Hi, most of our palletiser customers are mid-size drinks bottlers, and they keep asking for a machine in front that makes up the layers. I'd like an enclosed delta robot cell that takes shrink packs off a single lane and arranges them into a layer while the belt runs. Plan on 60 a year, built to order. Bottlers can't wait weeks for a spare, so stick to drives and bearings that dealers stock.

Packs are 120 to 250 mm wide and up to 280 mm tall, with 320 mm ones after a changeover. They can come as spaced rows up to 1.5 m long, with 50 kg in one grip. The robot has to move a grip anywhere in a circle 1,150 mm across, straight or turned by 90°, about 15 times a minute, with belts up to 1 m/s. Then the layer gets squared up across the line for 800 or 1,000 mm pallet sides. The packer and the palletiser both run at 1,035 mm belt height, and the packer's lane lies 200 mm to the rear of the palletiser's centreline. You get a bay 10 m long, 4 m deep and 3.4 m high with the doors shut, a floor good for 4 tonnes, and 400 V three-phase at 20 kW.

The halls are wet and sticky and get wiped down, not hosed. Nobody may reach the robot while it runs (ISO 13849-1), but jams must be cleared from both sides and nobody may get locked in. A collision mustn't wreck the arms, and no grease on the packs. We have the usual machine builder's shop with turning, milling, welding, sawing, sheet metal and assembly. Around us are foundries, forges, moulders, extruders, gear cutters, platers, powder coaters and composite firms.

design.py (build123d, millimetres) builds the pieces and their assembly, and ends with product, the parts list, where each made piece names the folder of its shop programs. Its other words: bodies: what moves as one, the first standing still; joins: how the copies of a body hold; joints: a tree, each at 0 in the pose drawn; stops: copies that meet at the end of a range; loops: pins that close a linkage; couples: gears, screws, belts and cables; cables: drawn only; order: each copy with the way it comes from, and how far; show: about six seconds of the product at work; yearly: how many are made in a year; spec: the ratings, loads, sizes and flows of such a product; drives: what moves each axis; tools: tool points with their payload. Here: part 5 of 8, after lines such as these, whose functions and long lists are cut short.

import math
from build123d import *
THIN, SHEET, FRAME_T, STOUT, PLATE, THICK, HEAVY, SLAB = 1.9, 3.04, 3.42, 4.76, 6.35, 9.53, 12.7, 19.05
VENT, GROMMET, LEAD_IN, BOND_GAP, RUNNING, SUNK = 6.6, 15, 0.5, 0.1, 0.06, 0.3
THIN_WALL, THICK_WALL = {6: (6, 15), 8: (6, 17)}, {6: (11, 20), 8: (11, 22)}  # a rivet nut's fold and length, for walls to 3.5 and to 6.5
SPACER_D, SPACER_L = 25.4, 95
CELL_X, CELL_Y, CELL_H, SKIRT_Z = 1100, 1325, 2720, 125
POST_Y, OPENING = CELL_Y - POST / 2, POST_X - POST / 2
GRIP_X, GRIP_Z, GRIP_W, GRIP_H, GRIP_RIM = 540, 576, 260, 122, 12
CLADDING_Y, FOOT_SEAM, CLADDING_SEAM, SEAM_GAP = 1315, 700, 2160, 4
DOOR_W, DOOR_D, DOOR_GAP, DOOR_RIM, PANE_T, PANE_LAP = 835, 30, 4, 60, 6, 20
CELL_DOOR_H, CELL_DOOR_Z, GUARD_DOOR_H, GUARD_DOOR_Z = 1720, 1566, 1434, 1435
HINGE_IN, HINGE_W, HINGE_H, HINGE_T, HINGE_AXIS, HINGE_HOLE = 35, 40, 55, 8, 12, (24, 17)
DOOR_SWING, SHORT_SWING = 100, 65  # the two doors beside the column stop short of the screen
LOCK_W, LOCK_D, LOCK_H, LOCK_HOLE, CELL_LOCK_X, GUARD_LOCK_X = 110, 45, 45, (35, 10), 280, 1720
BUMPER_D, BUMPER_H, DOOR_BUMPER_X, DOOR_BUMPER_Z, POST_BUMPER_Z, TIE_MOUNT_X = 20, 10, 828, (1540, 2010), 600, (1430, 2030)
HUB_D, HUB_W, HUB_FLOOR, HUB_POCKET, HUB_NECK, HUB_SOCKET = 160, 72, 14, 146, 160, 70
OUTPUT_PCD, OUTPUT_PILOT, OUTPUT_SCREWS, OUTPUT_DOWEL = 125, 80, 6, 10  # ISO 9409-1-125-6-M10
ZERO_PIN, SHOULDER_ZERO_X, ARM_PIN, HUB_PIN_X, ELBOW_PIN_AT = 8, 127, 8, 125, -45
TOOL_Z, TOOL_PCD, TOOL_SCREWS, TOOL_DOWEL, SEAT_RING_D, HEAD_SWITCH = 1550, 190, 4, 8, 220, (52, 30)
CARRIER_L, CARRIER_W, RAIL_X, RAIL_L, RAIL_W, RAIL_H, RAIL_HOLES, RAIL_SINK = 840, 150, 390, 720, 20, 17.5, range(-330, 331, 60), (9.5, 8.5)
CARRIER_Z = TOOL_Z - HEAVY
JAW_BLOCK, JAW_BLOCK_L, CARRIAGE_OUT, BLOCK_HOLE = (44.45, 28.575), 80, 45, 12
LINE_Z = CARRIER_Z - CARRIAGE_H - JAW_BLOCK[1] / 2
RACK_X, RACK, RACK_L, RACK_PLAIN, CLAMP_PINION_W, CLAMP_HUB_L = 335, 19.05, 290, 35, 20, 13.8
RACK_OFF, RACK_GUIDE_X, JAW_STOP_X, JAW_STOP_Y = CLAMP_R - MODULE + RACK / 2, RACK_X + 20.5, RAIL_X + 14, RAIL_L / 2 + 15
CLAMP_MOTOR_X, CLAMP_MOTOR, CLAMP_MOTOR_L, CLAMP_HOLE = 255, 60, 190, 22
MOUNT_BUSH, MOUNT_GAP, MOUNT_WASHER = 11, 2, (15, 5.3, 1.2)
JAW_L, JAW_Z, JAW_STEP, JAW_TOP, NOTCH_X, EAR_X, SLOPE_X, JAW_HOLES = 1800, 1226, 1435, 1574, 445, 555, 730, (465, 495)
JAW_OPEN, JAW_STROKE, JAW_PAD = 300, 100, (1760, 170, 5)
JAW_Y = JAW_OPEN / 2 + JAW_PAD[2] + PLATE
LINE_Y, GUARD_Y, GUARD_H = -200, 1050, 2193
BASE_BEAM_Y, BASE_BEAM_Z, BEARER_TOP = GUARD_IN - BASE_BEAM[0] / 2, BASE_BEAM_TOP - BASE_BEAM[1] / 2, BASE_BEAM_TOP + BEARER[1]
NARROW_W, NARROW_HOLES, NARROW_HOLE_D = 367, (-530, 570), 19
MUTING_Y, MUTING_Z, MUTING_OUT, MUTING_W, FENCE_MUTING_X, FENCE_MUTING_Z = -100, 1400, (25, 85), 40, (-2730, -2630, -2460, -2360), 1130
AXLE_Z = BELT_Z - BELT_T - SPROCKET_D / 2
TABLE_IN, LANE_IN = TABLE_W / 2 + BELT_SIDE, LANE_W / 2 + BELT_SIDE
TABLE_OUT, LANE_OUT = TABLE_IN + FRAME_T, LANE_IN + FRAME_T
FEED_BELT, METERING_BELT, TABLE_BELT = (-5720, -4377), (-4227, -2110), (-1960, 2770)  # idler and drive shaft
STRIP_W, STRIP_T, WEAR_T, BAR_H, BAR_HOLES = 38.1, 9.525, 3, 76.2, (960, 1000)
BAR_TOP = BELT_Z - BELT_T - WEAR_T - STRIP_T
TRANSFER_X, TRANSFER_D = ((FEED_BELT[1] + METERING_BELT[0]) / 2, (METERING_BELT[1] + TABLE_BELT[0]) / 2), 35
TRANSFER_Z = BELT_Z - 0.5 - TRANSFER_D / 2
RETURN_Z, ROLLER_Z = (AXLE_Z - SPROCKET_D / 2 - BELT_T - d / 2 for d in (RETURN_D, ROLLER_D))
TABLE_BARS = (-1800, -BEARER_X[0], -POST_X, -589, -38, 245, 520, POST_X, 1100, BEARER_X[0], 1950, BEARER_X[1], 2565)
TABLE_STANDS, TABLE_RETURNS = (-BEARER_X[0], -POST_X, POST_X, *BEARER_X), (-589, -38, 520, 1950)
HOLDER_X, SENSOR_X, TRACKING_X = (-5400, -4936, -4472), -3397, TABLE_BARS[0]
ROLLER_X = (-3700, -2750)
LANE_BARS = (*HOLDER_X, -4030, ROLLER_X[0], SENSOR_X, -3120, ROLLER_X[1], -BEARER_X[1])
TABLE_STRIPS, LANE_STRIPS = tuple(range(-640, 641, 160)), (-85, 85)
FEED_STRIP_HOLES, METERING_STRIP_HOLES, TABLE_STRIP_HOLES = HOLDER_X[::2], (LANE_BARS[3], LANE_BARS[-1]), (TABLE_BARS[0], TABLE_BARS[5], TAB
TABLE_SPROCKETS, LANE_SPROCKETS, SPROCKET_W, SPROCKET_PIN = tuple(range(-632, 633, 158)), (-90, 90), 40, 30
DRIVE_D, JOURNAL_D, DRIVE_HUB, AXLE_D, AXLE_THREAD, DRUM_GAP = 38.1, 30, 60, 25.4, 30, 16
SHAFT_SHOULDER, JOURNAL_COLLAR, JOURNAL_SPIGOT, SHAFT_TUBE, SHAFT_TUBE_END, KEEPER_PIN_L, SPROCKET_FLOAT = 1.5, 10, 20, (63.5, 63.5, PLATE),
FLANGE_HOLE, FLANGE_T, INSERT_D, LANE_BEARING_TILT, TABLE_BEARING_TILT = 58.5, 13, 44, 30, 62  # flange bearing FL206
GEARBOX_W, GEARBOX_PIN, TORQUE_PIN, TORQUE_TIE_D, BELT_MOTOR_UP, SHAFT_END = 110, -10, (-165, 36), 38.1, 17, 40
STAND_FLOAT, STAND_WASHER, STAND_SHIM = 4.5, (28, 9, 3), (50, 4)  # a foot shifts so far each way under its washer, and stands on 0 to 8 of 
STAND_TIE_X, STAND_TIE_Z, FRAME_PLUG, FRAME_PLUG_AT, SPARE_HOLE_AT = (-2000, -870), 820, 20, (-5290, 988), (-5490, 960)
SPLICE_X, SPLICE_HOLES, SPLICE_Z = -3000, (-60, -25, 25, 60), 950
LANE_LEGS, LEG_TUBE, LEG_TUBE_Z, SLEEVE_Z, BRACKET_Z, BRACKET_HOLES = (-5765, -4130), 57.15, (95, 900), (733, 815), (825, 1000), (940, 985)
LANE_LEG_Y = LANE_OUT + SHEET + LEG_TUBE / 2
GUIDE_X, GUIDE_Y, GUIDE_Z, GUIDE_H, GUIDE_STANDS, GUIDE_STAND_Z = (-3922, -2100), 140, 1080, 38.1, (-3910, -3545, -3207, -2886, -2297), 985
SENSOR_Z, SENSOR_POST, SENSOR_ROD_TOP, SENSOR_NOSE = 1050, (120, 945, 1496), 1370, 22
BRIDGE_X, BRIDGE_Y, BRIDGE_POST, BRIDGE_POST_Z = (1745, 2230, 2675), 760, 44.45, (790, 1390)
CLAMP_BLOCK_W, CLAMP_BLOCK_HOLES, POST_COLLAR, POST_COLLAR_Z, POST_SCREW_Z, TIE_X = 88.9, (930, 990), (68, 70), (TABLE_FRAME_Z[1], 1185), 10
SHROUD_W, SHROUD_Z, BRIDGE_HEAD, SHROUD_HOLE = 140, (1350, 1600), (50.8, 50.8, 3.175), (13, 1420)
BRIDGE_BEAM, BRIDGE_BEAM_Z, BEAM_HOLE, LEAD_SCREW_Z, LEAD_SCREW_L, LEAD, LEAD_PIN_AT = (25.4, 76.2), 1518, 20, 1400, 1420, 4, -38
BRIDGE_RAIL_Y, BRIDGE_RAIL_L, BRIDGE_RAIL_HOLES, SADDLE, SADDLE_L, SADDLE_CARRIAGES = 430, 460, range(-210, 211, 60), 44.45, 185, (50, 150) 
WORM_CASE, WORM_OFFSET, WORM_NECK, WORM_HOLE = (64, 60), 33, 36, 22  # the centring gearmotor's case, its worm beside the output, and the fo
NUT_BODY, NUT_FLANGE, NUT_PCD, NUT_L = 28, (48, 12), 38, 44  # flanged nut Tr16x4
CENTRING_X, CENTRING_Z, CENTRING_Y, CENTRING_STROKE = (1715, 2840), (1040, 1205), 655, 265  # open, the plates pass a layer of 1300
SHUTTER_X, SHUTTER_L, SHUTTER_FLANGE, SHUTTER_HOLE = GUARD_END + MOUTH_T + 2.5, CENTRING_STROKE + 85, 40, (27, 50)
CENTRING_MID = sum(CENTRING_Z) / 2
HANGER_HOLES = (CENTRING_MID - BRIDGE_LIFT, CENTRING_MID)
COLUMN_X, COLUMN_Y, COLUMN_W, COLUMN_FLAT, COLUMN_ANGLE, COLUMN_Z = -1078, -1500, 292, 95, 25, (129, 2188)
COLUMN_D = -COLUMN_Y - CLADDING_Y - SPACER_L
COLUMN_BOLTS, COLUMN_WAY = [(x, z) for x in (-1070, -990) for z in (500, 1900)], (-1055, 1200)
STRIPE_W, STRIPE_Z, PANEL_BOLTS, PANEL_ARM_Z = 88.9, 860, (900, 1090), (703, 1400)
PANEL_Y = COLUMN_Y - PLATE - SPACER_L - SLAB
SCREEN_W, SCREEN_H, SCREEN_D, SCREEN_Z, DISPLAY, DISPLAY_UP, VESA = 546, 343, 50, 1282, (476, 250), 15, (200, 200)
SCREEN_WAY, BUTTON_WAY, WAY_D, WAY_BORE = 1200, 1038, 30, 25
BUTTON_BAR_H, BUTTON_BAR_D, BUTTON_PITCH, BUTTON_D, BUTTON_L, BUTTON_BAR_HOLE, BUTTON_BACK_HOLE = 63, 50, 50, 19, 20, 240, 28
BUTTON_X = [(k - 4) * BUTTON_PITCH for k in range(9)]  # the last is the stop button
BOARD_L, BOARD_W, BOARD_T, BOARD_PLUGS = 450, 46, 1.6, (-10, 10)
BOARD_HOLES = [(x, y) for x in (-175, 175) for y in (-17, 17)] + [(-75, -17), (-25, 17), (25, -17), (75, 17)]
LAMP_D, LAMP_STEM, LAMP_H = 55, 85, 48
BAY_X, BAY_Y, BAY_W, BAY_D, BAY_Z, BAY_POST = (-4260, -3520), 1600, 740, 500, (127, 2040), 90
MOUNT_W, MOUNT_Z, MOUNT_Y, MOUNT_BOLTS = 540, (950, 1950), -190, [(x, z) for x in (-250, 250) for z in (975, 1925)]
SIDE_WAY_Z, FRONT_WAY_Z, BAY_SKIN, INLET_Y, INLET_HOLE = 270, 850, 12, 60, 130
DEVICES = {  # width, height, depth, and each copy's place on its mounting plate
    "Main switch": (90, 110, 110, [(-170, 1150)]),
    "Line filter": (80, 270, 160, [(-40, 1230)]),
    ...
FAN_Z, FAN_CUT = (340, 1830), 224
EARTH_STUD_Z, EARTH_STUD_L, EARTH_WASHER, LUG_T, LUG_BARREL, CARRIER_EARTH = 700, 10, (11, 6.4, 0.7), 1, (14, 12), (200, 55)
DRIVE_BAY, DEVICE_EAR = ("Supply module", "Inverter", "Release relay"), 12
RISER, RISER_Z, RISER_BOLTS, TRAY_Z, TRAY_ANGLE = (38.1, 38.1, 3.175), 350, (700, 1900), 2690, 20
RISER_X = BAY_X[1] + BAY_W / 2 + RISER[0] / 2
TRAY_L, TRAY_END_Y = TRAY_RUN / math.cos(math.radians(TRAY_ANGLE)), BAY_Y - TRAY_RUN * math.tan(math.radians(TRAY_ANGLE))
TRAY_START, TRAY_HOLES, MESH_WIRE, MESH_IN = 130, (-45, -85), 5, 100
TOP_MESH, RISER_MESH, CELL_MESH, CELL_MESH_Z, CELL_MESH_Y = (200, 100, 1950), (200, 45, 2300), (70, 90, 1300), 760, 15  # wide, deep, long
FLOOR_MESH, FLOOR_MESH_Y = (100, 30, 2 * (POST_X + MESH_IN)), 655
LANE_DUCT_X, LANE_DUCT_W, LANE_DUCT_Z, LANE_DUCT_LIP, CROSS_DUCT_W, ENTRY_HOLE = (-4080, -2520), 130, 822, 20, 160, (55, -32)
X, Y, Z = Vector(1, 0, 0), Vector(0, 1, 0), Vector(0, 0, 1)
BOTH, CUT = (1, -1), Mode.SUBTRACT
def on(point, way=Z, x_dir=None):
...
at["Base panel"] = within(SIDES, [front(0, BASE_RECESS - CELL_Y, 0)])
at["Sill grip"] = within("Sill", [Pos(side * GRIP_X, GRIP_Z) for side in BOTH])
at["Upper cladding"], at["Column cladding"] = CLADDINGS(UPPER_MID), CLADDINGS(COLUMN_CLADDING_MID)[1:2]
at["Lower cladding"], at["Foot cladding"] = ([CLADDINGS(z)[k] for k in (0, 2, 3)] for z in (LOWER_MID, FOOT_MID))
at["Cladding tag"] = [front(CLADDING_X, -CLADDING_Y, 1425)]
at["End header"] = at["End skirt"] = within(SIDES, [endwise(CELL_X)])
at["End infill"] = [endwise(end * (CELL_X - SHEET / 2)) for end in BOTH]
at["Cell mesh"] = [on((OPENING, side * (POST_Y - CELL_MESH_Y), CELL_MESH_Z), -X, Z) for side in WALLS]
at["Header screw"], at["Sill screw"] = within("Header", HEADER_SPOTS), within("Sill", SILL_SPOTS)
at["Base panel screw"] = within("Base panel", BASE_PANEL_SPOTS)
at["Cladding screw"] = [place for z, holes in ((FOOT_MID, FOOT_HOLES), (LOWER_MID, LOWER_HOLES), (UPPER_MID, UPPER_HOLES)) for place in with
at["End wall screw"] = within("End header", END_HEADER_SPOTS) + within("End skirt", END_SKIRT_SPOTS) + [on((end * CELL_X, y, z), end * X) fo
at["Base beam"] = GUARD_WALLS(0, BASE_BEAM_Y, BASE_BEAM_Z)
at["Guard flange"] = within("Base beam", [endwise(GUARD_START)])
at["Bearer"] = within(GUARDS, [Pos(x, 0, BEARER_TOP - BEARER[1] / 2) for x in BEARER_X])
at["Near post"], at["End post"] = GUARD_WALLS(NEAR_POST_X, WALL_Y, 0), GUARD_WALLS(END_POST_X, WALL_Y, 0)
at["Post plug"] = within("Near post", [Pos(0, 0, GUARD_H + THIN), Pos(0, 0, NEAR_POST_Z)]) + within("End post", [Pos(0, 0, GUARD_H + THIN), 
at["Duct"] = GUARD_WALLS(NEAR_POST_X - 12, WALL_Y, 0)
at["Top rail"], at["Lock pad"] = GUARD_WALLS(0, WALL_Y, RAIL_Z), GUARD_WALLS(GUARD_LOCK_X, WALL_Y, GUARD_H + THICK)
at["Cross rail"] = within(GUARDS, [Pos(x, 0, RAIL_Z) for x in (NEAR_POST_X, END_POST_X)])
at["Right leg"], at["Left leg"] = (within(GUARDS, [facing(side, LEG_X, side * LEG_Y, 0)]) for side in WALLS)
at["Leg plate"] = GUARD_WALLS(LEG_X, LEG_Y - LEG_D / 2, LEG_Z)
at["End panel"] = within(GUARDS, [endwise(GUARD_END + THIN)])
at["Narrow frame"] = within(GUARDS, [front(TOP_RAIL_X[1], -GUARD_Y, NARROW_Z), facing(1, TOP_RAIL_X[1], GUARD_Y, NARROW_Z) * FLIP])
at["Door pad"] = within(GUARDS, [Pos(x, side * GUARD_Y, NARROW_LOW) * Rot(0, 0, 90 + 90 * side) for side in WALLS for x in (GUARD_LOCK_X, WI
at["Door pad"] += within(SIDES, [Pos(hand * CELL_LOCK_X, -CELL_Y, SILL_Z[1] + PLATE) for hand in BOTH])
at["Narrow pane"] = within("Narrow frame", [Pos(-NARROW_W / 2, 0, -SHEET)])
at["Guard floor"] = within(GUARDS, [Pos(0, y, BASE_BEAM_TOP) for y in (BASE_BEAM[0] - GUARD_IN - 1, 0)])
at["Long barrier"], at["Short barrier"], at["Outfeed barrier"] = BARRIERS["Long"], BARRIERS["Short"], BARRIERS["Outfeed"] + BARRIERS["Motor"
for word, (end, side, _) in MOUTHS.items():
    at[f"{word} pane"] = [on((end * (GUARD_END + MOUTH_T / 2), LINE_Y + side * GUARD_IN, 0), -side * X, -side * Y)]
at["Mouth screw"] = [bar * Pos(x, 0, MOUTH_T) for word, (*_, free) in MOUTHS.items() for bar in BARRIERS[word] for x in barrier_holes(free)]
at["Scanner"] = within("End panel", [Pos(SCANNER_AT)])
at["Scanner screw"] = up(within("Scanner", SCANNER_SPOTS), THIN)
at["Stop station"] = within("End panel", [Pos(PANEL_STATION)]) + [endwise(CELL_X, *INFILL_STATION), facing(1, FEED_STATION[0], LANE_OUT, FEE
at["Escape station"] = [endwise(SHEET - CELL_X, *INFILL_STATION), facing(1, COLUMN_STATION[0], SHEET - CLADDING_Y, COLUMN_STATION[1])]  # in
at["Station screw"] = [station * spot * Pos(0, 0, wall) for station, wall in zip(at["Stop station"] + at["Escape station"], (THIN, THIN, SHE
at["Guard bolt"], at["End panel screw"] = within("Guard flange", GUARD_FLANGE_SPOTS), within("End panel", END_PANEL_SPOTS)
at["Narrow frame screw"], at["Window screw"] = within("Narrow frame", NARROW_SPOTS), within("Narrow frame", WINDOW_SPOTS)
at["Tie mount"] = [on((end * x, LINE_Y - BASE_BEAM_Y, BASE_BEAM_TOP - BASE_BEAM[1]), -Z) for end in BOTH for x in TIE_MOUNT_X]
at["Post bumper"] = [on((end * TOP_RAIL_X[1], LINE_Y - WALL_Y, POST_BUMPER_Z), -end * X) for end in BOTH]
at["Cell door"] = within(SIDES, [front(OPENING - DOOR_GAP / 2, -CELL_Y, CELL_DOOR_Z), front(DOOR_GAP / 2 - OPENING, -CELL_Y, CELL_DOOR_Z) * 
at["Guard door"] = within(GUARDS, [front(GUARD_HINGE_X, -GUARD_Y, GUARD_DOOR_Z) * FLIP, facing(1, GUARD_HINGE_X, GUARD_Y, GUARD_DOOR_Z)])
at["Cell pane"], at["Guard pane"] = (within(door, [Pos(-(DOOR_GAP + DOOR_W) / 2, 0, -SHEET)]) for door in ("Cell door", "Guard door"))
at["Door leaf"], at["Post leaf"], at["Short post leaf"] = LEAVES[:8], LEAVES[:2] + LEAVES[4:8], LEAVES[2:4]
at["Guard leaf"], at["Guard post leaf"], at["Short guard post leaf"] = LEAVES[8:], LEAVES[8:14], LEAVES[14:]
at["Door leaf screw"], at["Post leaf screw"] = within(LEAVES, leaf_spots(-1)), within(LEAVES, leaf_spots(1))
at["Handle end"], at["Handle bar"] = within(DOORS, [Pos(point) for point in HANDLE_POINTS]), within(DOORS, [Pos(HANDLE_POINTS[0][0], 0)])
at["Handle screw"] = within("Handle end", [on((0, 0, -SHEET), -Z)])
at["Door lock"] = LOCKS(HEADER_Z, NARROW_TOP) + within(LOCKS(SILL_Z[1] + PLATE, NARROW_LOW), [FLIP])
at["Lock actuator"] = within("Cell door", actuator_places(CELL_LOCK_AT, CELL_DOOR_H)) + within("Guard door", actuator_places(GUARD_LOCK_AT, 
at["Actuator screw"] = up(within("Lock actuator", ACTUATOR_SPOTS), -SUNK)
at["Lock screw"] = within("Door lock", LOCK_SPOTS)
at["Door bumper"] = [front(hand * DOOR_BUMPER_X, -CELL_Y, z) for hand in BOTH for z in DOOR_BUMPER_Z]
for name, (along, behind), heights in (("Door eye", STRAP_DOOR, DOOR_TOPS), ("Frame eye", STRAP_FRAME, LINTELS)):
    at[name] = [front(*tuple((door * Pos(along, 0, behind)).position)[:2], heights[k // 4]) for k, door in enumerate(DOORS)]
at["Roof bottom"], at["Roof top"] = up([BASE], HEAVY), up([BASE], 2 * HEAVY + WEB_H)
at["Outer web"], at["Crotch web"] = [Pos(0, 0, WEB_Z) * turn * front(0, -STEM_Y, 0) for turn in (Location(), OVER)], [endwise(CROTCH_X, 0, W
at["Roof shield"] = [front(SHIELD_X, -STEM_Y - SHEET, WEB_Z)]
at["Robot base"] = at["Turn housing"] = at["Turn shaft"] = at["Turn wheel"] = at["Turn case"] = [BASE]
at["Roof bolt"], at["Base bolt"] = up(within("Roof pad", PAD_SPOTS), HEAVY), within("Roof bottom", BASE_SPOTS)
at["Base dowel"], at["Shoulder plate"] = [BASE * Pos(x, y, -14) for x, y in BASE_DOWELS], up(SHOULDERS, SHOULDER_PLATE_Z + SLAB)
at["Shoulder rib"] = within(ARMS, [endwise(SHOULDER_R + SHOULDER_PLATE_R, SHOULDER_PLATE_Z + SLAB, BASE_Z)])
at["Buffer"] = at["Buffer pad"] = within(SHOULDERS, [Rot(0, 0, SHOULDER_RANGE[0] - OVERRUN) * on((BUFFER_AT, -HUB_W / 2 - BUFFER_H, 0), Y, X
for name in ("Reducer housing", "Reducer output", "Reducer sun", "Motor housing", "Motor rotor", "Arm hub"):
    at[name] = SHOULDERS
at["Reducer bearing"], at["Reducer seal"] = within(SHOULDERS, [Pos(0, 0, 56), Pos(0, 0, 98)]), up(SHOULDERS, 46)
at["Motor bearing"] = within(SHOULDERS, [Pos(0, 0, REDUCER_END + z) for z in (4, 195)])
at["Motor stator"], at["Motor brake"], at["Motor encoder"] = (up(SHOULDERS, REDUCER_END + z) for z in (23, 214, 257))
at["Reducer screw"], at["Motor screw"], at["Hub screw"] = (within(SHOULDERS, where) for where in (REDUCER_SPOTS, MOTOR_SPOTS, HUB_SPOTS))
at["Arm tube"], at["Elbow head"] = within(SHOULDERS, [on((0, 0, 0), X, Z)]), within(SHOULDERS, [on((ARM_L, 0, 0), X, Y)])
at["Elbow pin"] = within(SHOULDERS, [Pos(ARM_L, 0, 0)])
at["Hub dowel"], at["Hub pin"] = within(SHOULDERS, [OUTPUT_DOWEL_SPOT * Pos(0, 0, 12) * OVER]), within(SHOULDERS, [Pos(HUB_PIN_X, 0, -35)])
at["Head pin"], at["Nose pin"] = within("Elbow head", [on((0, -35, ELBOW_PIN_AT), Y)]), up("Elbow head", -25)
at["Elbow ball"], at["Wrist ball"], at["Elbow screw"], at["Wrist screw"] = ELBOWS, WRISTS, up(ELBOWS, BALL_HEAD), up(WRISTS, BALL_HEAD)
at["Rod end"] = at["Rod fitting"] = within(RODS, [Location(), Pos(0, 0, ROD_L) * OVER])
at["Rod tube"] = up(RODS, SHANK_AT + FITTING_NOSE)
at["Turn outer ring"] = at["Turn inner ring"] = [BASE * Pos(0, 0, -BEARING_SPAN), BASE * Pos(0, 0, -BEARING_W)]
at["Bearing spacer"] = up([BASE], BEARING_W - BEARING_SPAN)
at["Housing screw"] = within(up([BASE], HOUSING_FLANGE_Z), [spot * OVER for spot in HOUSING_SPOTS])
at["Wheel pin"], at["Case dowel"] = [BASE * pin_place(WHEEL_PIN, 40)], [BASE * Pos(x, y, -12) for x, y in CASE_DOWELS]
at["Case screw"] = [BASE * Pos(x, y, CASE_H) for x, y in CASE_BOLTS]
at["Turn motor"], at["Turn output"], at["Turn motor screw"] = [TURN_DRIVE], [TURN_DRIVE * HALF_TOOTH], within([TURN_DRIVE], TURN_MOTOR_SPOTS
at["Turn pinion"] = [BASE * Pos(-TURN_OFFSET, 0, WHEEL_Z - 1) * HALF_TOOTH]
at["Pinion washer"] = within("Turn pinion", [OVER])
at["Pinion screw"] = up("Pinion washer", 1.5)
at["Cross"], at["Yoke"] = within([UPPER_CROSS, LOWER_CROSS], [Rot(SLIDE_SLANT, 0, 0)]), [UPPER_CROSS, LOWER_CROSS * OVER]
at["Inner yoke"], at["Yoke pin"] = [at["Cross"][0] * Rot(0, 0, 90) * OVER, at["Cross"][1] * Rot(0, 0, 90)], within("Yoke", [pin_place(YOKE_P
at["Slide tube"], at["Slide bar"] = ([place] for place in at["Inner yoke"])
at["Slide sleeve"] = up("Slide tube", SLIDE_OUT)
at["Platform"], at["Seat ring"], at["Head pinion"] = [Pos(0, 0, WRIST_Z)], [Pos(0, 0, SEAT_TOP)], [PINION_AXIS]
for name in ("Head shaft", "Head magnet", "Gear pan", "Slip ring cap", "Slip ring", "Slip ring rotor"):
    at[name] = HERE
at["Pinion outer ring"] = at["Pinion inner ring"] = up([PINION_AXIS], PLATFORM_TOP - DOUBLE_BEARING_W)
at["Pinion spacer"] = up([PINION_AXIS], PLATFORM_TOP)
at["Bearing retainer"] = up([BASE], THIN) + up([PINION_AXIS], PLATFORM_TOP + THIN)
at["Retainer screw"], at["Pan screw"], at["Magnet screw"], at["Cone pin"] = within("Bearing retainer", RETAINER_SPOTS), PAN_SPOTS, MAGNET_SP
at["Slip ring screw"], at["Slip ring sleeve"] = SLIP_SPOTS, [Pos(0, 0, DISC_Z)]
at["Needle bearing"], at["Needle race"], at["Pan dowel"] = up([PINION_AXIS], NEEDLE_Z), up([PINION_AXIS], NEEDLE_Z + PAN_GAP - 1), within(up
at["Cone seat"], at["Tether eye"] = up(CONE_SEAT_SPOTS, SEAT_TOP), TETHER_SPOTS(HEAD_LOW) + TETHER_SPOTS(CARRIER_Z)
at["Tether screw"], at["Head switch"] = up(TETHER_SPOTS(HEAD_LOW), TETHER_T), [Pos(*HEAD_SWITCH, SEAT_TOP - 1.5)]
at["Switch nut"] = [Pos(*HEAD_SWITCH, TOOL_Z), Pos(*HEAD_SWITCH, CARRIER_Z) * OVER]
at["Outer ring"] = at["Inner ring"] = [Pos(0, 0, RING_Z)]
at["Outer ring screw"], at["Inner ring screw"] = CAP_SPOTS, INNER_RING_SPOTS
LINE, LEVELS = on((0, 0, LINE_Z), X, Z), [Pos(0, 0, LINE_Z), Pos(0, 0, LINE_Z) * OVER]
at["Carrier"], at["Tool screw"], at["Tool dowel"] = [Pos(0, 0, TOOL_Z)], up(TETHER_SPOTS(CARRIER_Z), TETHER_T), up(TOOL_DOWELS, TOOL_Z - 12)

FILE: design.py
at["Rail"] = [Pos(end * RAIL_X, 0, CARRIER_Z) for end in BOTH]
at["Rail screw"] = within("Rail", rail_spots(RAIL_HOLES, RAIL_SINK[1]))
at["Jaw stop"] = spots([(x, y, CARRIER_Z) for x, y in JAW_STOP_POINTS], -Z)
at["Rack guide"], at["Rack guide screw"] = within(SIDES, [front(0, 0, LINE_Z)]), within(SIDES, [Pos(RACK_GUIDE_X, 0, TOOL_Z)])
at["Jaw block"] = [Pos(end * RAIL_X, side * (JAW_Y + HEAVY), LINE_Z) * Rot(0, 0, 90 + 90 * side) for side in WALLS for end in BOTH]
at["Carriage"] = within("Jaw block", [Pos(0, -CARRIAGE_OUT, CARRIER_Z - LINE_Z)])
at["Carriage screw"] = within("Jaw block", spots([(x, y - CARRIAGE_OUT, -JAW_BLOCK[1] / 2) for x, y in CARRIAGE_POINTS], -Z))
at["Block screw"] = within("Jaw block", spots([(side * BLOCK_HOLE, HEAVY, 0) for side in BOTH], Y))
at["Jaw link"] = within(LEVELS, [facing(-end, 0, -JAW_Y - HEAVY / 2, 0) for end in BOTH])
at["Rack"] = within(LEVELS, [Pos(end * RACK_X, -JAW_Y, RACK_OFF) * Rot(0, 180, 0) for end in BOTH])
at["Rack screw"] = within("Rack", [on((0, -HEAVY, 0), -Y)])
at["Jaw"] = within(SIDES, [front(0, -JAW_Y, 0)])
at["Jaw pad"], at["Jaw screw"] = within("Jaw", [Pos(0, JAW_STEP - 15 - JAW_PAD[1] / 2, -PLATE)]), within("Jaw", JAW_SPOTS)
at["Line shaft"], at["Clamp pinion"] = [LINE], [LINE * Pos(0, 0, RACK_X), LINE * Pos(0, 0, -RACK_X) * OVER]
at["Clamp pin"] = [LINE * pin_place(z, 28) for z in CLAMP_PINS]
at["Clamp motor"] = at["Clamp output"] = up([LINE], CLAMP_MOTOR_X)
at["Motor bush"] = at["Motor washer"] = [Pos(x, y, TOOL_Z) for x, y in CLAMP_MOTOR_POINTS]
at["Clamp motor screw"] = up("Motor washer", MOUNT_WASHER[2])
at["Shaft block"] = within(LEVELS[:1], SHAFT_BLOCK_PLACES)
at["Shaft bush"], at["Shaft block screw"] = within("Shaft block", [on((0, 0, 0), X)]), within("Shaft block", SHAFT_BLOCK_SPOTS)

# Belts: feed, metering, grouping
BELTS = [(FEED_BELT, 0, LANE_OUT, LANE_BEARING_TILT), (METERING_BELT, 0, LANE_OUT, LANE_BEARING_TILT), (TABLE_BELT, LINE_Y, TABLE_OUT, TABLE_BEARING_TILT)]
IDLERS, SHAFTS = ([on((span[end], y, AXLE_Z), Y, X) for span, y, *_ in BELTS] for end in (0, 1))
LANE_WALL = lambda xs, zs, out=0: [facing(side, x, side * (LANE_OUT + out), z) for x in xs for side in WALLS for z in zs]
TABLE_WALL = lambda xs, zs, out=0: [facing(side, x, LINE_Y + side * (TABLE_OUT + out), z) for x in xs for side in WALLS for z in zs]
for word, wall in (("feed", LANE_WALL), ("metering", LANE_WALL), ("cell", TABLE_WALL), ("outfeed", TABLE_WALL)):
    at[f"Front {word} frame"], at[f"Rear {word} frame"] = ([place] for place in wall([0], [0]))
at["Lane bar"], at["Table bar"] = [Pos(x, 0) for x in LANE_BARS], [Pos(x, LINE_Y) for x in TABLE_BARS]
at["Lane return"], at["Table return"] = [on((x, 0, RETURN_Z), Y) for x in HOLDER_X], [on((x, LINE_Y, RETURN_Z), Y) for x in TABLE_RETURNS]
at["Return axle"] = at["Return roller"] = [on((x, 0, ROLLER_Z), Y, X) for x in ROLLER_X]
at["Stand"], at["Bar holder"] = TABLE_WALL(TABLE_STANDS, [0], PLATE) + LANE_WALL(LANE_BARS[-1:], [0], PLATE), LANE_WALL(HOLDER_X, [0], PLATE)
at["Stand washer"] = within("Stand", [STAND_FOOT_SPOT])
at["Stand bolt"], at["Stand shim"] = up("Stand washer", STAND_WASHER[2]), up("Stand washer", -PLATE - STAND_SHIM[1])
at["Stand tie"], at["Frame plug"] = [on((0, LINE_Y - TABLE_OUT + BRIDGE_POST / 2, STAND_TIE_Z), X)], [facing(-1, FRAME_PLUG_AT[0], -LANE_OUT, FRAME_PLUG_AT[1])]
at["Stand tie cap"] = within("Stand tie", [Pos(0, 0, STAND_TIE_X[0]) * OVER, Pos(0, 0, STAND_TIE_X[1])])
at["Lane screw"] = ([place for x in LANE_BARS if x != SENSOR_X for place in LANE_WALL([x], BAR_HOLES, PLATE * (x in (*HOLDER_X, LANE_BARS[-1])))]
                    + LANE_WALL(HOLDER_X, [RETURN_Z], PLATE) + LANE_WALL(ROLLER_X, [ROLLER_Z])[::2])
at["Table screw"] = ([place for x in TABLE_BARS for place in TABLE_WALL([x], BAR_HOLES, PLATE * (x in TABLE_STANDS))[:2 if x == TRACKING_X else 4]] + TABLE_WALL(TABLE_RETURNS, [RETURN_Z]))
at["Splice"], at["Splice screw"] = LANE_WALL([SPLICE_X], [SPLICE_Z], -FRAME_T), LANE_WALL([SPLICE_X + x for x in SPLICE_HOLES], [SPLICE_Z])
at["Feed strip"] = at["Metering strip"] = [Pos(0, y, BAR_TOP + STRIP_T) for y in LANE_STRIPS]
at["Table strip"] = [Pos(0, LINE_Y + y, BAR_TOP + STRIP_T) for y in TABLE_STRIPS]
at["Feed wear strip"], at["Metering wear strip"], at["Table wear strip"] = at["Feed strip"], at["Metering strip"], at["Table strip"]
at["Transfer axle"] = at["Transfer roller"] = [on((x, 0, TRANSFER_Z), Y, X) for x in TRANSFER_X]
at["Transfer screw"] = up(within("Transfer axle", TRANSFER_SPOTS), FRAME_T)
at["Strip screw"] = [place for strip, holes in (("Feed strip", FEED_STRIP_HOLES), ("Metering strip", METERING_STRIP_HOLES), ("Table strip", TABLE_STRIP_HOLES))
                     for place in within(strip, [Pos(x, 0, -SUNK) for x in holes])]
at["Feed belt"], at["Metering belt"], at["Grouping belt"] = ([Pos(sum(span) / 2, y, AXLE_Z)] for span, y, *_ in BELTS)
at["Lane axle"], at["Lane drum"], at["Table axle"], at["Table drum"] = IDLERS[:2], IDLERS[:2], IDLERS[2:], IDLERS[2:]
at["Axle screw"] = [idler * on((0, 0, side * belt[2]), side * Z) for idler, belt in zip(IDLERS, BELTS) for side in WALLS]
at["Lane shaft"], at["Table shaft"] = SHAFTS[:2], SHAFTS[2:]
at["Drive journal"], at["End journal"] = [SHAFTS[2] * Pos(0, 0, SHAFT_TUBE_END)], [SHAFTS[2] * Pos(0, 0, -SHAFT_TUBE_END) * Rot(180, 0, 0)]
at["Sprocket"], at["Table sprocket"] = within(SHAFTS[:2], [Pos(0, 0, y) for y in LANE_SPROCKETS]), within(SHAFTS[2:], [Pos(0, 0, y) for y in TABLE_SPROCKETS])
at["Keeper pin"] = within("Table sprocket", [pin_place(SPROCKET_PIN, KEEPER_PIN_L)])
at["Capped bearing"], at["Open bearing"] = ([facing(side, span[1], y + side * out, AXLE_Z) * Rot(0, 0, -side * tilt) for span, y, out, tilt in BELTS] for side in WALLS)
at["Bearing insert"] = at["Capped bearing"] + at["Open bearing"]
at["Bearing screw"] = within(within("Bearing insert", FLANGE_SPOTS), [on((0, 0, -FLANGE_T - FRAME_T), -Z)])  # their flat heads face the belt
at["Belt motor"] = at["Belt output"] = [shaft * Pos(0, 0, belt[2] + SPACER_L) for shaft, belt in zip(SHAFTS, BELTS)]
at["Sprocket pin"] = within("Sprocket", [pin_place(SPROCKET_PIN, DRIVE_HUB)])
at["Output pin"] = [place * way * pin_place(GEARBOX_PIN, DRIVE_HUB) for place, way in zip(at["Belt output"], (Location(), FLIP, Location()))]
at["Torque screw"], at["Insert screw"] = within("Belt motor", [Pos(*TORQUE_PIN, 10)]), within("Bearing insert", [INSERT_SPOT * Pos(0, 0, JOURNAL_D / 2 + 6)])
TIES = within(SHAFTS, [Pos(TORQUE_PIN)])
at["Lane tie"], at["Table tie"], at["Tie screw"] = TIES[:2], TIES[2:], [tie * on((0, 0, -belt[2]), -Z) for tie, belt in zip(TIES, BELTS)]

# Infeed legs, guides and sensors
at["Leg tube"] = at["Leg sleeve"] = [Pos(x, side * LANE_LEG_Y) for x in LANE_LEGS for side in WALLS]
at["Leg plug"], at["Leg brace"] = up("Leg tube", LEG_TUBE_Z[0]), [Pos(x, 0) for x in LANE_LEGS]
at["Leg cap"] = up("Leg tube", LEG_TUBE_Z[1])
at["Leg bracket"] = [facing(-side, x, side * LANE_OUT, 0) for x in LANE_LEGS for side in WALLS]
at["Bracket screw"] = within("Leg bracket", BRACKET_SPOTS)
at["Foot"] = at["Spindle"] = [Pos(place.position.X, place.position.Y) for place in at["Leg plate"] + at["Leg plug"]]
at["Foot nut"] = up(at["Leg plate"] + at["Leg plug"], -THICK - NUT[16][1])
at["Guide rail"] = [Pos(0, side * GUIDE_Y, GUIDE_Z) * Rot(90 * side, 0, 0) for side in WALLS]
at["Rail stand"] = at["Rail clamp"] = LANE_WALL(GUIDE_STANDS, [0])
at["Rail stand screw"], at["Guide screw"] = LANE_WALL(GUIDE_STANDS, [GUIDE_STAND_Z], 8), up(within("Guide rail", GUIDE_SPOTS), -SUNK)
at["Fence"] = [front(0, GUIDE_Y + PLATE, 0)]
at["Sensor post"], at["Sensor rod"] = ([place] for place in LANE_WALL([SENSOR_X], [0], HEAVY))
at["Tracking holder"] = TABLE_WALL([TRACKING_X], [0], HEAVY)[1:]
at["Sensor"] = LANE_WALL([SENSOR_X], [SENSOR_Z], HEAVY) + TABLE_WALL([TRACKING_X], [SENSOR_Z], HEAVY)[1:]
at["Sensor screw"] = LANE_WALL([SENSOR_X], BAR_HOLES, HEAVY) + TABLE_WALL([TRACKING_X], BAR_HOLES, HEAVY)[2:]
at["Sensor nut"] = up("Sensor", -HEAVY - NUT[12][1])

# Centring bridges
BRIDGE_SIDES = lambda y: [Pos(x, LINE_Y + side * y) * Rot(0, 0, 90 + 90 * side) for x in BRIDGE_X for side in WALLS]
LEAD_AXES = [on((x, LINE_Y, LEAD_SCREW_Z), -Y, X) for x in BRIDGE_X[:2]]  # both drives stand inside the guard
at["Clamp block"] = at["Bridge post"] = at["Bridge head"] = BRIDGE_SIDES(BRIDGE_Y)
at["Clamp block screw"] = within("Clamp block", spots([(0, BRIDGE_Y - TABLE_IN, z) for z in CLAMP_BLOCK_HOLES], Y))
at["Post set screw"] = within("Clamp block", [POST_SCREW_SPOT * Pos(0, 0, (BRIDGE_POST - CLAMP_BLOCK_W) / 2 + 20)])
at["Bridge post cap"] = within("Bridge post", [on((0, 0, BRIDGE_POST_Z[0]), -Z)])
at["Post collar"] = within("Bridge post", [Pos(0, 0, z) for z in POST_COLLAR_Z])
at["Tie bar"] = [Pos(0, LINE_Y + side * (BRIDGE_Y + (POST_COLLAR[0] + THICK) / 2), z + POST_COLLAR[1] / 2) for side in WALLS for z in POST_COLLAR_Z]
at["Bridge beam"], at["Bridge rail"] = [Pos(x, LINE_Y) for x in BRIDGE_X], up(BRIDGE_SIDES(BRIDGE_RAIL_Y), BRIDGE_BEAM_Z)

at["Beam screw"] = within("Bridge head", spots([(0, BRIDGE_HEAD[1] / 2 - BRIDGE_HEAD[2], z) for z in BEAM_HOLES_Z], -Y))
at["Bridge rail screw"] = within("Bridge rail", rail_spots(BRIDGE_RAIL_HOLES, RAIL_SINK[1]))
at["Hanger"] = at["Saddle"] = BRIDGE_SIDES(CENTRING_Y + HEAVY)
at["Bridge carriage"], at["Lead nut"] = within("Saddle", [Pos(0, y, BRIDGE_BEAM_Z) for y in SADDLE_CARRIAGES]), within(at["Hanger"][:4], [NUT_SEAT])
at["Saddle screw"], at["Hanger screw"], at["Lead nut screw"] = within("Saddle", SADDLE_SPOTS), within("Hanger", HANGER_SPOTS), up(within("Lead nut", NUT_SPOTS), NUT_FLANGE[1])
at["Centring plate"] = [Pos(0, LINE_Y + side * CENTRING_Y, CENTRING_MID) * Rot(90 * side, 0, 0) for side in WALLS]
at["Centring screw"] = [plate * Pos(x, side * (z - CENTRING_MID), -SUNK) for side, plate in zip(WALLS, at["Centring plate"]) for x in BRIDGE_X for z in HANGER_HOLES]
at["Lead screw"], at["Centring output"], at["Centring motor"], at["End centring motor"] = LEAD_AXES, LEAD_AXES, LEAD_AXES[:1], LEAD_AXES[1:]
at["Lead pin"], at["Motor bracket"] = within(LEAD_AXES, [pin_place(LEAD_PIN_AT, 28)]), within(at["Bridge beam"][:2], [Pos(0, -WORM_CASE[1] / 2, BRIDGE_BEAM_Z) * OVER])
at["Motor bracket screw"], at["Centring motor screw"] = within("Motor bracket", MOTOR_BRACKET_SPOTS), up(within(LEAD_AXES, WORM_SPOTS), HEAVY)
at["Shutter"] = [on((SHUTTER_X, LINE_Y + side * (CENTRING_Y + HEAVY), CENTRING_MID), -X, side * Y) for side in WALLS]
at["Shutter screw"] = within("Shutter", SHUTTER_SPOTS)
SHROUDS = within(within("Bridge beam", SIDES), [endwise(SHROUD_W / 2)])
at["Notched shroud"], at["Shroud"] = SHROUDS[1:2], SHROUDS[:1] + SHROUDS[2:]
at["Shroud screw"] = within(SHROUDS, SHROUD_SPOTS)

# Muting: at each mouth four sensors follow one another along the belt, two before the scanner's field and two behind it
MUTING_SHROUDS = (3, 2, 4)  # at the outfeed they look down from both faces of the second bridge, and from the far face of the third
at["Muting plate"] = [on((SHROUDS[k].position.X, MUTING_Y, MUTING_Z), Z, BOTH[k % 2] * X) for k in MUTING_SHROUDS]
at["Muting sensor"] = [at["Muting plate"][k] * MUTING_SPOTS[n] for k, n in ((0, 1), (1, 1), (2, 0), (2, 1))] + up(within("Fence", FENCE_SPOTS), SENSOR_NOSE - SHEET - 1)
at["Muting nut"] = within("Fence", FENCE_SPOTS)

# Operator column
COLUMN, PANEL, BEHIND_PANEL = front(COLUMN_X, COLUMN_Y, 0), front(COLUMN_X, PANEL_Y, 0), facing(1, COLUMN_X, PANEL_Y, 0)
BUTTONS, LAMP = PANEL * Pos(0, BUTTON_WAY, BUTTON_BAR_D), Pos(COLUMN_X, COLUMN_Y + COLUMN_D / 2, COLUMN_Z[1] + HEAVY)
at["Column shell"], at["Column back"], at["Column stripe"] = [COLUMN], up([COLUMN], STOUT - COLUMN_D), up([COLUMN], PLATE)
at["Column cap"] = [Pos(COLUMN_X, COLUMN_Y, z) for z in (COLUMN_Z[0], COLUMN_Z[1] + HEAVY)]
at["Torque spacer"] = within("Belt motor", [Pos(*TORQUE_PIN, -SPACER_L)])
at["Column spacer"] = [front(x, -CLADDING_Y, z) for x, z in COLUMN_BOLTS] + within("Column stripe", [Pos(0, z) for z in PANEL_BOLTS])
at["Cable sleeve"] = [front(COLUMN_WAY[0], -CLADDING_Y, COLUMN_WAY[1])] + within("Column stripe", PANEL_WAYS)
at["Column screw"], at["Panel arm screw"] = [on((x, SHEET - CLADDING_Y, z), Y) for x, z in COLUMN_BOLTS], [PANEL * Pos(0, z) for z in PANEL_BOLTS]
at["Panel arm"], at["Panel PC"], at["Screen housing"], at["Screen bezel"] = [PANEL], [PANEL], [BEHIND_PANEL], up([PANEL], SCREEN_D + SHEET)
at["Housing back screw"] = [PANEL * Pos(*point, SHEET) for point in BUTTON_BACK_POINTS]
at["Panel PC screw"] = [BEHIND_PANEL * Pos(*point, SLAB) for point in VESA_POINTS]
at["Button back"], at["Button bar"], at["Button bar screw"] = [BEHIND_PANEL * Pos(0, BUTTON_WAY)], [BUTTONS], within([BUTTONS], BUTTON_BAR_SPOTS)
at["Button"], at["Stop button"] = [BUTTONS * Pos(x, 0) for x in BUTTON_X[:-1]], [BUTTONS * Pos(BUTTON_X[-1], 0)]
at["Button nut"], at["Stop button nut"] = (within(name, [on((0, 0, -THIN), -Z)]) for name in ("Button", "Stop button"))
at["Standoff"], at["Button board"] = [BUTTONS * Pos(point) * OVER for point in BOARD_HOLES], [BUTTONS * Pos(0, 0, -BUTTON_L) * Rot(0, 180, 0)]
at["Board screw"] = up("Standoff", BUTTON_L + BOARD_T)
LAMPS = ("Blue lamp", "Green lamp", "Red lamp", "Lamp cap")
at["Lamp base"] = [LAMP]
for k, name in enumerate(LAMPS):
    at[name] = up([LAMP], LAMP_STEM + (k + 0.5) * LAMP_H)
at["Token holder"] = [COLUMN * Pos(COLUMN_FLAT / 2, 930, -setback(SHEET)) * Rot(0, COLUMN_ANGLE, 0) * Pos(FACET / 2, 0, setback(SHEET))]

# Cabinet and trays
at["Enclosure"] = [Pos(x, BAY_Y) for x in BAY_X]
at["Control door"], at["Drive door"] = ([place] for place in at["Enclosure"])
at["Filter fan"], at["Exit filter"] = ([facing(1, BAY_X[1], BAY_Y + BAY_D / 2, z)] for z in FAN_Z)
at["Switch handle"] = [facing(1, BAY_X[0] - SWITCH_X, BAY_Y + BAY_D / 2, SWITCH_Z)]
at["Sensor entry"], at["Belt entry"] = ([front(x, BAY_Y - BAY_D / 2 + BAY_SKIN, FRONT_WAY_Z)] for x in BAY_X)
at["Baying duct"], at["Side entry"] = [endwise(sum(BAY_X) / 2, BAY_Y, SIDE_WAY_Z)], [endwise(BAY_X[1] + BAY_W / 2 - BAY_SKIN, BAY_Y, SIDE_WAY_Z)]
at["Mains inlet"] = [at["Enclosure"][0] * INLET_SEAT]
at["Inlet screw"] = up(within("Mains inlet", INLET_SPOTS), 3)
MOUNTS = within("Enclosure", [facing(1, 0, MOUNT_Y, 0)])
at["Control plate"], at["Drive plate"], at["Mounting screw"] = MOUNTS[:1], MOUNTS[1:], within(MOUNTS, spots(MOUNT_BOLTS))
for name, size in DEVICES.items():
    at[name] = [MOUNTS[name in DRIVE_BAY] * Pos(point) for point in size[3]]
at["Device screw"] = [place for name in DEVICES for place in within(name, device_spots(name))]
at["Earth washer"] = (within("Enclosure", [DOOR_STUD]) + within("Enclosure", [BAY_EARTH])
                      + [on((-OPENING, POST_Y - CELL_MESH_Y, CELL_MESH_Z + mesh_holes(CELL_MESH)[1]), X, Z), on((*CARRIER_EARTH, CARRIER_Z), -Z, Y)])
at["Earth lug"] = up("Earth washer", EARTH_WASHER[2])
at["Earth nut"], at["Earth screw"] = up(at["Earth lug"][:2], LUG_T), up(at["Earth lug"][2:], LUG_T)
TRAY = Pos(RISER_X, BAY_Y, TRAY_Z) * Rot(0, 0, -TRAY_ANGLE)
at["Riser"], at["Tray carrier"], at["Tray flange"] = [Pos(RISER_X, BAY_Y)], [TRAY], [FLIP * endwise(CELL_X + PLATE, -TRAY_END_Y, TRAY_Z)]
at["Riser screw"], at["Tray screw"] = [on((RISER_X - RISER[0] / 2 + RISER[2], BAY_Y, z), X) for z in RISER_BOLTS], within("Tray flange", TRAY_FLANGE_SPOTS)
at["Riser mesh"], at["Top mesh"] = [on((RISER_X + RISER[0] / 2, BAY_Y, RISER_Z), X, Z)], [TRAY * Pos(TRAY_START, 0, RISER[1] / 2)]
at["Mesh screw"] = [place for name, size in (("Cell mesh", CELL_MESH), ("Riser mesh", RISER_MESH), ("Top mesh", TOP_MESH)) for place in within(name, [Pos(x, 0, MESH_WIRE) for x in mesh_holes(size)])]
at["Floor mesh"] = [Pos(-FLOOR_MESH[2] / 2, FLOOR_MESH_Y, BEARER_TOP)]
at["Floor mesh screw"] = within("Floor mesh", [Pos(x, 0, MESH_WIRE) for x in mesh_holes(FLOOR_MESH)])
at["Lane duct"], at["Cross duct"] = [Pos(0, LANE_OUT, LANE_DUCT_Z) * OVER], [Pos(BAY_X[1], LANE_OUT + LANE_DUCT_W - 10, CROSS_DUCT_Z) * OVER]
at["Lane duct screw"], at["Cross duct screw"] = within("Lane duct", LANE_DUCT_SPOTS), up(within("Belt entry", ENTRY_SPOTS), THIN)

# Standard parts that serve in a second place as well; those copies are numbered on
SECOND_USE = {"Station screw": "Scanner screw", "Narrow frame screw": "Window screw", "Narrow frame nut": "Window nut", "End panel screw": "Mouth screw", "Header screw": "Floor mesh screw",
              "Header nut": "Floor mesh nut", "Cladding screw": "Cross duct screw", "Lane screw": "Lane duct screw", "Axle screw": "Tie screw", "Sensor": "Muting sensor",
              "Base dowel": "Hub dowel", "Hub pin": "Head pin", "Inner ring screw": "Pan screw", "Rack guide screw": "Magnet screw", "Jaw screw": "Tether screw", "Bridge post cap": "Stand tie cap",
              "Case dowel": "Pan dowel", "Sensor nut": "Muting nut", "Rail screw": "Bridge rail screw", "Block screw": "Beam screw", "Rack screw": "Motor bracket screw",
              "Housing screw": "Centring motor screw", "Inlet screw": "Shutter screw", "Elbow screw": "Wrist screw", "Roof bolt": "Base bolt", "Motor screw": "Hub screw",
              "Yoke pin": "Wheel pin", "Clamp pin": "Lead pin", "Sprocket pin": "Output pin", "Door leaf screw": "Post leaf screw", "Door nut": "Hinge nut", "Mesh screw": "Tray screw",
              "Mesh nut": "Tray nut", "Column nut": "Panel arm nut", "Bracket nut": "Rail stand nut", "Carriage screw": "Outer ring screw", "Lead nut screw": "Clamp motor screw",
              "End wall screw": "Button bar screw", "End wall nut": "Button bar nut"}

# Blind rivet nuts wherever a wall is thinner than its screw: size, screws, and what these clamp
RIVET_NUTS = {
    "Door nut": (6, at["Door leaf screw"], HINGE_T), "Hinge nut": (6, at["Post leaf screw"][16:], HINGE_T), "Lock nut": (6, at["Lock screw"][:16], LOCK_H),
    "Header nut": (6, at["Header screw"], SHEET), "Base panel nut": (8, at["Base panel screw"], THIN), "End wall nut": (6, at["End wall screw"], SHEET),
    "End panel nut": (6, at["End panel screw"], THIN), "Narrow frame nut": (6, at["Narrow frame screw"], SHEET), "Guard nut": (8, at["Guard bolt"], THICK),
    "Stand nut": (8, at["Stand bolt"], STAND_WASHER[2] + PLATE + STAND_SHIM[1]), "Bracket nut": (8, at["Bracket screw"], SHEET), "Rail stand nut": (8, at["Rail stand screw"], 8),
    "Shroud nut": (6, at["Shroud screw"], THIN), "Column nut": (8, at["Column screw"], SHEET + SPACER_L), "Panel arm nut": (8, at["Panel arm screw"], SLAB + SPACER_L),
    "Button bar nut": (6, at["Button bar screw"], THIN), "Tray nut": (6, at["Tray screw"], PLATE), "Mesh nut": (6, at["Mesh screw"][4:], MESH_WIRE),
    "Window nut": (6, [screw for screw in at["Window screw"] if screw.position.Z > NARROW_Z], SHEET), "Floor mesh nut": (6, at["Floor mesh screw"], MESH_WIRE),
}
LONG_NUTS = ("Header nut", "Base panel nut", "Guard nut", "Stand nut", "Column nut", "Panel arm nut")
RIVET_SIZES = {name: (m, THICK_WALL if name in LONG_NUTS else THIN_WALL) for name, (m, *_) in RIVET_NUTS.items() if name not in SECOND_USE.values()}
for name, (_, screws, grip) in RIVET_NUTS.items():
    at[name] = up(screws, -grip)

# Every screw and nut on the robot, the gripper and the belt drives is set with medium-strength threadlocker.
SCREWS = {name: standard for standard, names in {
    "ISO4762 M3x8": ["Board screw"],
    "ISO4762 M4x10": ["Slip ring screw"],
    "ISO4762 M5x10": ["Device screw"],
    "ISO4762 M5x20": ["Rail screw"],
    "ISO4762 M5x25": ["Lead nut screw"],
    "ISO4762 M5x35": ["Carriage screw"],
    "ISO4762 M5x40": ["Inner ring screw"],
    "ISO4762 M5x50": ["Saddle screw"],
    "ISO4762 M6x10": ["Earth screw"],
    "ISO4762 M6x20": ["Turn motor screw"],
    "ISO4762 M6x25": ["Housing screw"],
    "ISO4762 M6x30": ["Rack guide screw", "Panel PC screw"],
    "ISO4762 M6x60": ["Lock screw"],
    "ISO4762 M6x70": ["Shaft block screw"],
    "ISO4762 M8x16": ["Riser screw"],
    "ISO4762 M8x20": ["Clamp block screw", "Mounting screw"],
    "ISO4762 M8x25": ["Block screw", "Tool screw"],
    "ISO4762 M8x30": ["Reducer screw", "Rack screw", "Guard bolt"],
    "ISO4762 M8x40": ["Stand bolt"],
    "ISO4762 M8x50": ["Hanger screw"],
    "ISO4762 M8x70": ["Case screw"],
    "ISO4762 M8x120": ["Column screw"],
    "ISO4762 M8x140": ["Panel arm screw"],
    "ISO4762 M10x30": ["Motor screw"],
    "ISO4762 M10x60": ["Elbow screw"],
    "ISO4762 M12x30": ["Roof bolt"],
    "ISO4762 M12x130": ["Torque screw"],
    "ISO7380 M6x10": ["Sill screw", "Cladding screw", "Retainer screw"],
    "ISO7380 M6x12": ["Housing back screw", "Inlet screw", "Station screw"],
    "ISO7380 M6x16": ["End wall screw", "End panel screw", "Narrow frame screw", "Shroud screw", "Handle screw", "Pinion screw", "Transfer screw"],
    "ISO7380 M6x20": ["Door leaf screw", "Mesh screw"],
    "ISO7380 M6x25": ["Header screw"],
    "ISO7380 M8x12": ["Splice screw"],
    "ISO7380 M8x16": ["Jaw screw"],
    "ISO7380 M8x20": ["Bracket screw"],
    "ISO7380 M8x25": ["Rail stand screw", "Base panel screw"],
    "ISO7380 M8x30": ["Lane screw", "Table screw"],
    "ISO7380 M8x35": ["Sensor screw"],
    "ISO7380 M10x16": ["Bearing screw"],
    "ISO7380 M10x25": ["Axle screw"],
    "ISO10642 M4x12": ["Actuator screw"],
    "ISO10642 M6x16": ["Guide screw"],
    "ISO10642 M6x20": ["Strip screw"],
    "ISO10642 M6x25": ["Centring screw"],
    "ISO4026 M6x6": ["Insert screw"],
    "ISO4026 M10x20": ["Post set screw"],
}.items() for name in names}
DOWELS = {"Case dowel": (6, 24), "Tool dowel": (TOOL_DOWEL, 20), "Base dowel": (OUTPUT_DOWEL, 24)}
SPRING_PINS = {"Yoke pin": (8, 40), "Clamp pin": (5, 28), "Sprocket pin": (8, 60), "Keeper pin": (8, KEEPER_PIN_L), "Hub pin": (ARM_PIN, 70), "Nose pin": (ARM_PIN, 55)}


def places(name):
    return at[name] + at.get(SECOND_USE.get(name), [])


def placed(name, piece=None):
    """All copies of a piece; fasteners come from their lists."""
    if name in SCREWS:
        piece = make_screw(SCREWS[name])
    elif name in RIVET_NUTS:
        piece = make_rivet_nut(*RIVET_SIZES[name])
    elif name in DOWELS:
        piece = make_dowel(*DOWELS[name])
    elif name in SPRING_PINS:
        piece = make_spring_pin(*SPRING_PINS[name])
    return [place * piece for place in places(name)]


if __name__ == "__main__":
    assembly = Compound(children=[
        *placed("Right post", make_right_post()),  # Right post
        *placed("Left post", make_left_post()),  # Left post
        *placed("Foot plate", make_foot_plate()),  # Foot plate
        *placed("Post cap", make_post_cap()),  # Post cap
        *placed("Anchor plate", make_anchor_plate()),  # Anchor plate
        *placed("Cell foot", make_foot(100, 10)),  # Cell foot
        *placed("Cell spindle", make_spindle(24, 48, 200)),  # Cell spindle
        *placed("Cell nut", make_nut(24)),  # Cell nut
        *placed("Long beam", make_long_beam()),  # Long beam
        *placed("Roof bearer", make_roof_bearer()),  # Roof bearer
        *placed("Table beam", make_table_beam()),  # Table beam
        *placed("Gusset", make_gusset()),  # Gusset
        *placed("Roof pad", make_roof_pad()),  # Roof pad
        *placed("Header", make_header()),  # Header
        *placed("Sill", make_sill()),  # Sill
        *placed("Base panel", make_base_panel()),  # Base panel
        *placed("Sill grip", make_recessed_grip(GRIP_W, GRIP_H, GRIP_RIM, 30)),  # Sill grip
        *placed("Upper cladding", make_upper_cladding()),  # Upper cladding
        *placed("Lower cladding", make_lower_cladding()),  # Lower cladding
        *placed("Foot cladding", make_foot_cladding()),  # Foot cladding
        *placed("Column cladding", make_column_cladding()),  # Column cladding
        *placed("Cladding tag", make_cladding_tag()),  # Cladding tag
        *placed("End header", make_end_header()),  # End header
        *placed("End skirt", make_end_skirt()),  # End skirt
        *placed("End infill", make_end_infill()),  # End infill
        *placed("Cell mesh", make_mesh(CELL_MESH)),  # Cell mesh
        *placed("Header screw"),  # Header screw
        *placed("Sill screw"),  # Sill screw
        *placed("Base panel screw"),  # Base panel screw
        *placed("Cladding screw"),  # Cladding screw
        *placed("End wall screw"),  # End wall screw
        *placed("Base beam", make_base_beam()),  # Base beam
        *placed("Guard flange", make_guard_flange()),  # Guard flange
        *placed("Bearer", make_bearer()),  # Bearer
        *placed("Near post", make_near_post()),  # Near post
        *placed("End post", make_end_post()),  # End post
        *placed("Post plug", make_post_plug()),  # Post plug
        *placed("Duct", make_duct()),  # Duct
        *placed("Top rail", make_top_rail()),  # Top rail
        *placed("Lock pad", make_lock_pad()),  # Lock pad
        *placed("Cross rail", make_cross_rail()),  # Cross rail
        *placed("Right leg", make_right_leg()),  # Right leg
        *placed("Left leg", make_left_leg()),  # Left leg
        *placed("Leg plate", make_leg_plate()),  # Leg plate
        *placed("End panel", make_end_panel()),  # End panel
        *placed("Narrow frame", make_narrow_frame()),  # Narrow frame

        *placed("Narrow pane", make_pane(NARROW_W, GUARD_DOOR_H)),  # Narrow pane
        *placed("Guard floor", make_guard_floor()),  # Guard floor
        *placed("Long barrier", make_long_barrier()),  # Long barrier
        *placed("Short barrier", make_short_barrier()),  # Short barrier
        *placed("Outfeed barrier", make_outfeed_barrier()),  # Outfeed barrier
        *placed("Long pane", make_long_pane()),  # Long pane
        *placed("Short pane", make_short_pane()),  # Short pane
        *placed("Outfeed pane", make_outfeed_pane()),  # Outfeed pane
        *placed("Motor pane", make_motor_pane()),  # Motor pane
        *placed("Scanner", make_scanner()),  # Scanner
        *placed("Muting plate", make_muting_plate()),  # Muting plate
        *placed("Stop station", make_stop_station(True)),  # Stop station
        *placed("Escape station", make_stop_station(False)),  # Escape station
        *placed("Station screw"),  # Station screw
        *placed("Door pad", make_door_pad()),  # Door pad
        *placed("Tie mount", make_tie_mount()),  # Tie mount
        *placed("Post bumper", make_bumper(2 * BUMPER_D, 3 * BUMPER_H)),  # Post bumper
        *placed("Door bumper", make_bumper(BUMPER_D, BUMPER_H)),  # Door bumper
        *placed("Guard bolt"),  # Guard bolt
        *placed("End panel screw"),  # End panel screw
        *placed("Narrow frame screw"),  # Narrow frame screw
        *placed("Cell door", make_cell_door()),  # Cell door
        *placed("Guard door", make_guard_door()),  # Guard door
        *placed("Cell pane", make_pane(DOOR_W, CELL_DOOR_H)),  # Cell pane
        *placed("Guard pane", make_pane(DOOR_W, GUARD_DOOR_H)),  # Guard pane
        *placed("Door leaf", make_door_leaf()),  # Door leaf
        *placed("Post leaf", make_post_leaf(DOOR_SWING)),  # Post leaf
        *placed("Short post leaf", make_post_leaf(SHORT_SWING)),  # Short post leaf
        *placed("Guard leaf", make_door_leaf()),  # Guard leaf
        *placed("Guard post leaf", make_post_leaf(DOOR_SWING)),  # Guard post leaf
        *placed("Short guard post leaf", make_post_leaf(SHORT_SWING)),  # Short guard post leaf
        *placed("Door leaf screw"),  # Door leaf screw
        *placed("Handle end", make_handle_end()),  # Handle end
        *placed("Handle bar", make_handle_bar()),  # Handle bar
        *placed("Handle screw"),  # Handle screw
        *placed("Door lock", make_door_lock()),  # Door lock
        *placed("Lock screw"),  # Lock screw
        *placed("Lock actuator", make_lock_actuator()),  # Lock actuator
        *placed("Actuator screw"),  # Actuator screw
        *placed("Door eye", make_strap_eye()),  # Door eye
        *placed("Frame eye", make_strap_eye()),  # Frame eye
        *placed("Roof bottom", make_roof_bottom()),  # Roof bottom
        *placed("Roof top", make_roof_top()),  # Roof top
        *placed("Outer web", make_outer_web()),  # Outer web
        *placed("Roof shield", make_roof_shield()),  # Roof shield
        *placed("Crotch web", make_crotch_web()),  # Crotch web
        *placed("Robot base", make_robot_base()),  # Robot base
        *placed("Turn housing", make_turn_housing()),  # Turn housing
        *placed("Turn shaft", make_turn_shaft()),  # Turn shaft
        *placed("Turn wheel", make_turn_wheel()),  # Turn wheel
        *placed("Turn case", make_turn_case()),  # Turn case
        *placed("Roof bolt"),  # Roof bolt
        *placed("Base dowel"),  # Base dowel
        *placed("Shoulder plate", make_shoulder_plate()),  # Shoulder plate
        *placed("Shoulder rib", make_shoulder_rib()),  # Shoulder rib
        *placed("Buffer pad", make_buffer_pad()),  # Buffer pad
        *placed("Buffer", make_buffer()),  # Buffer
        *placed("Reducer housing", make_reducer_housing()),  # Reducer housing
        *placed("Reducer output", make_reducer_output()),  # Reducer output
        *placed("Reducer sun", make_reducer_sun()),  # Reducer sun
        *placed("Motor housing", make_motor_housing()),  # Motor housing
        *placed("Motor rotor", make_motor_rotor()),  # Motor rotor
        *placed("Arm hub", make_arm_hub()),  # Arm hub
        *placed("Reducer bearing", make_ring(180, 150, 20)),  # Reducer bearing
        *placed("Reducer seal", make_ring(180, HUB_D - 2.4, 8)),  # Reducer seal
        *placed("Motor bearing", make_ring(72, 35, 17)),  # Motor bearing
        *placed("Motor stator", make_ring(126, 79, 170)),  # Motor stator
        *placed("Motor brake", make_ring(110, 25 + RUNNING, 40)),  # Motor brake
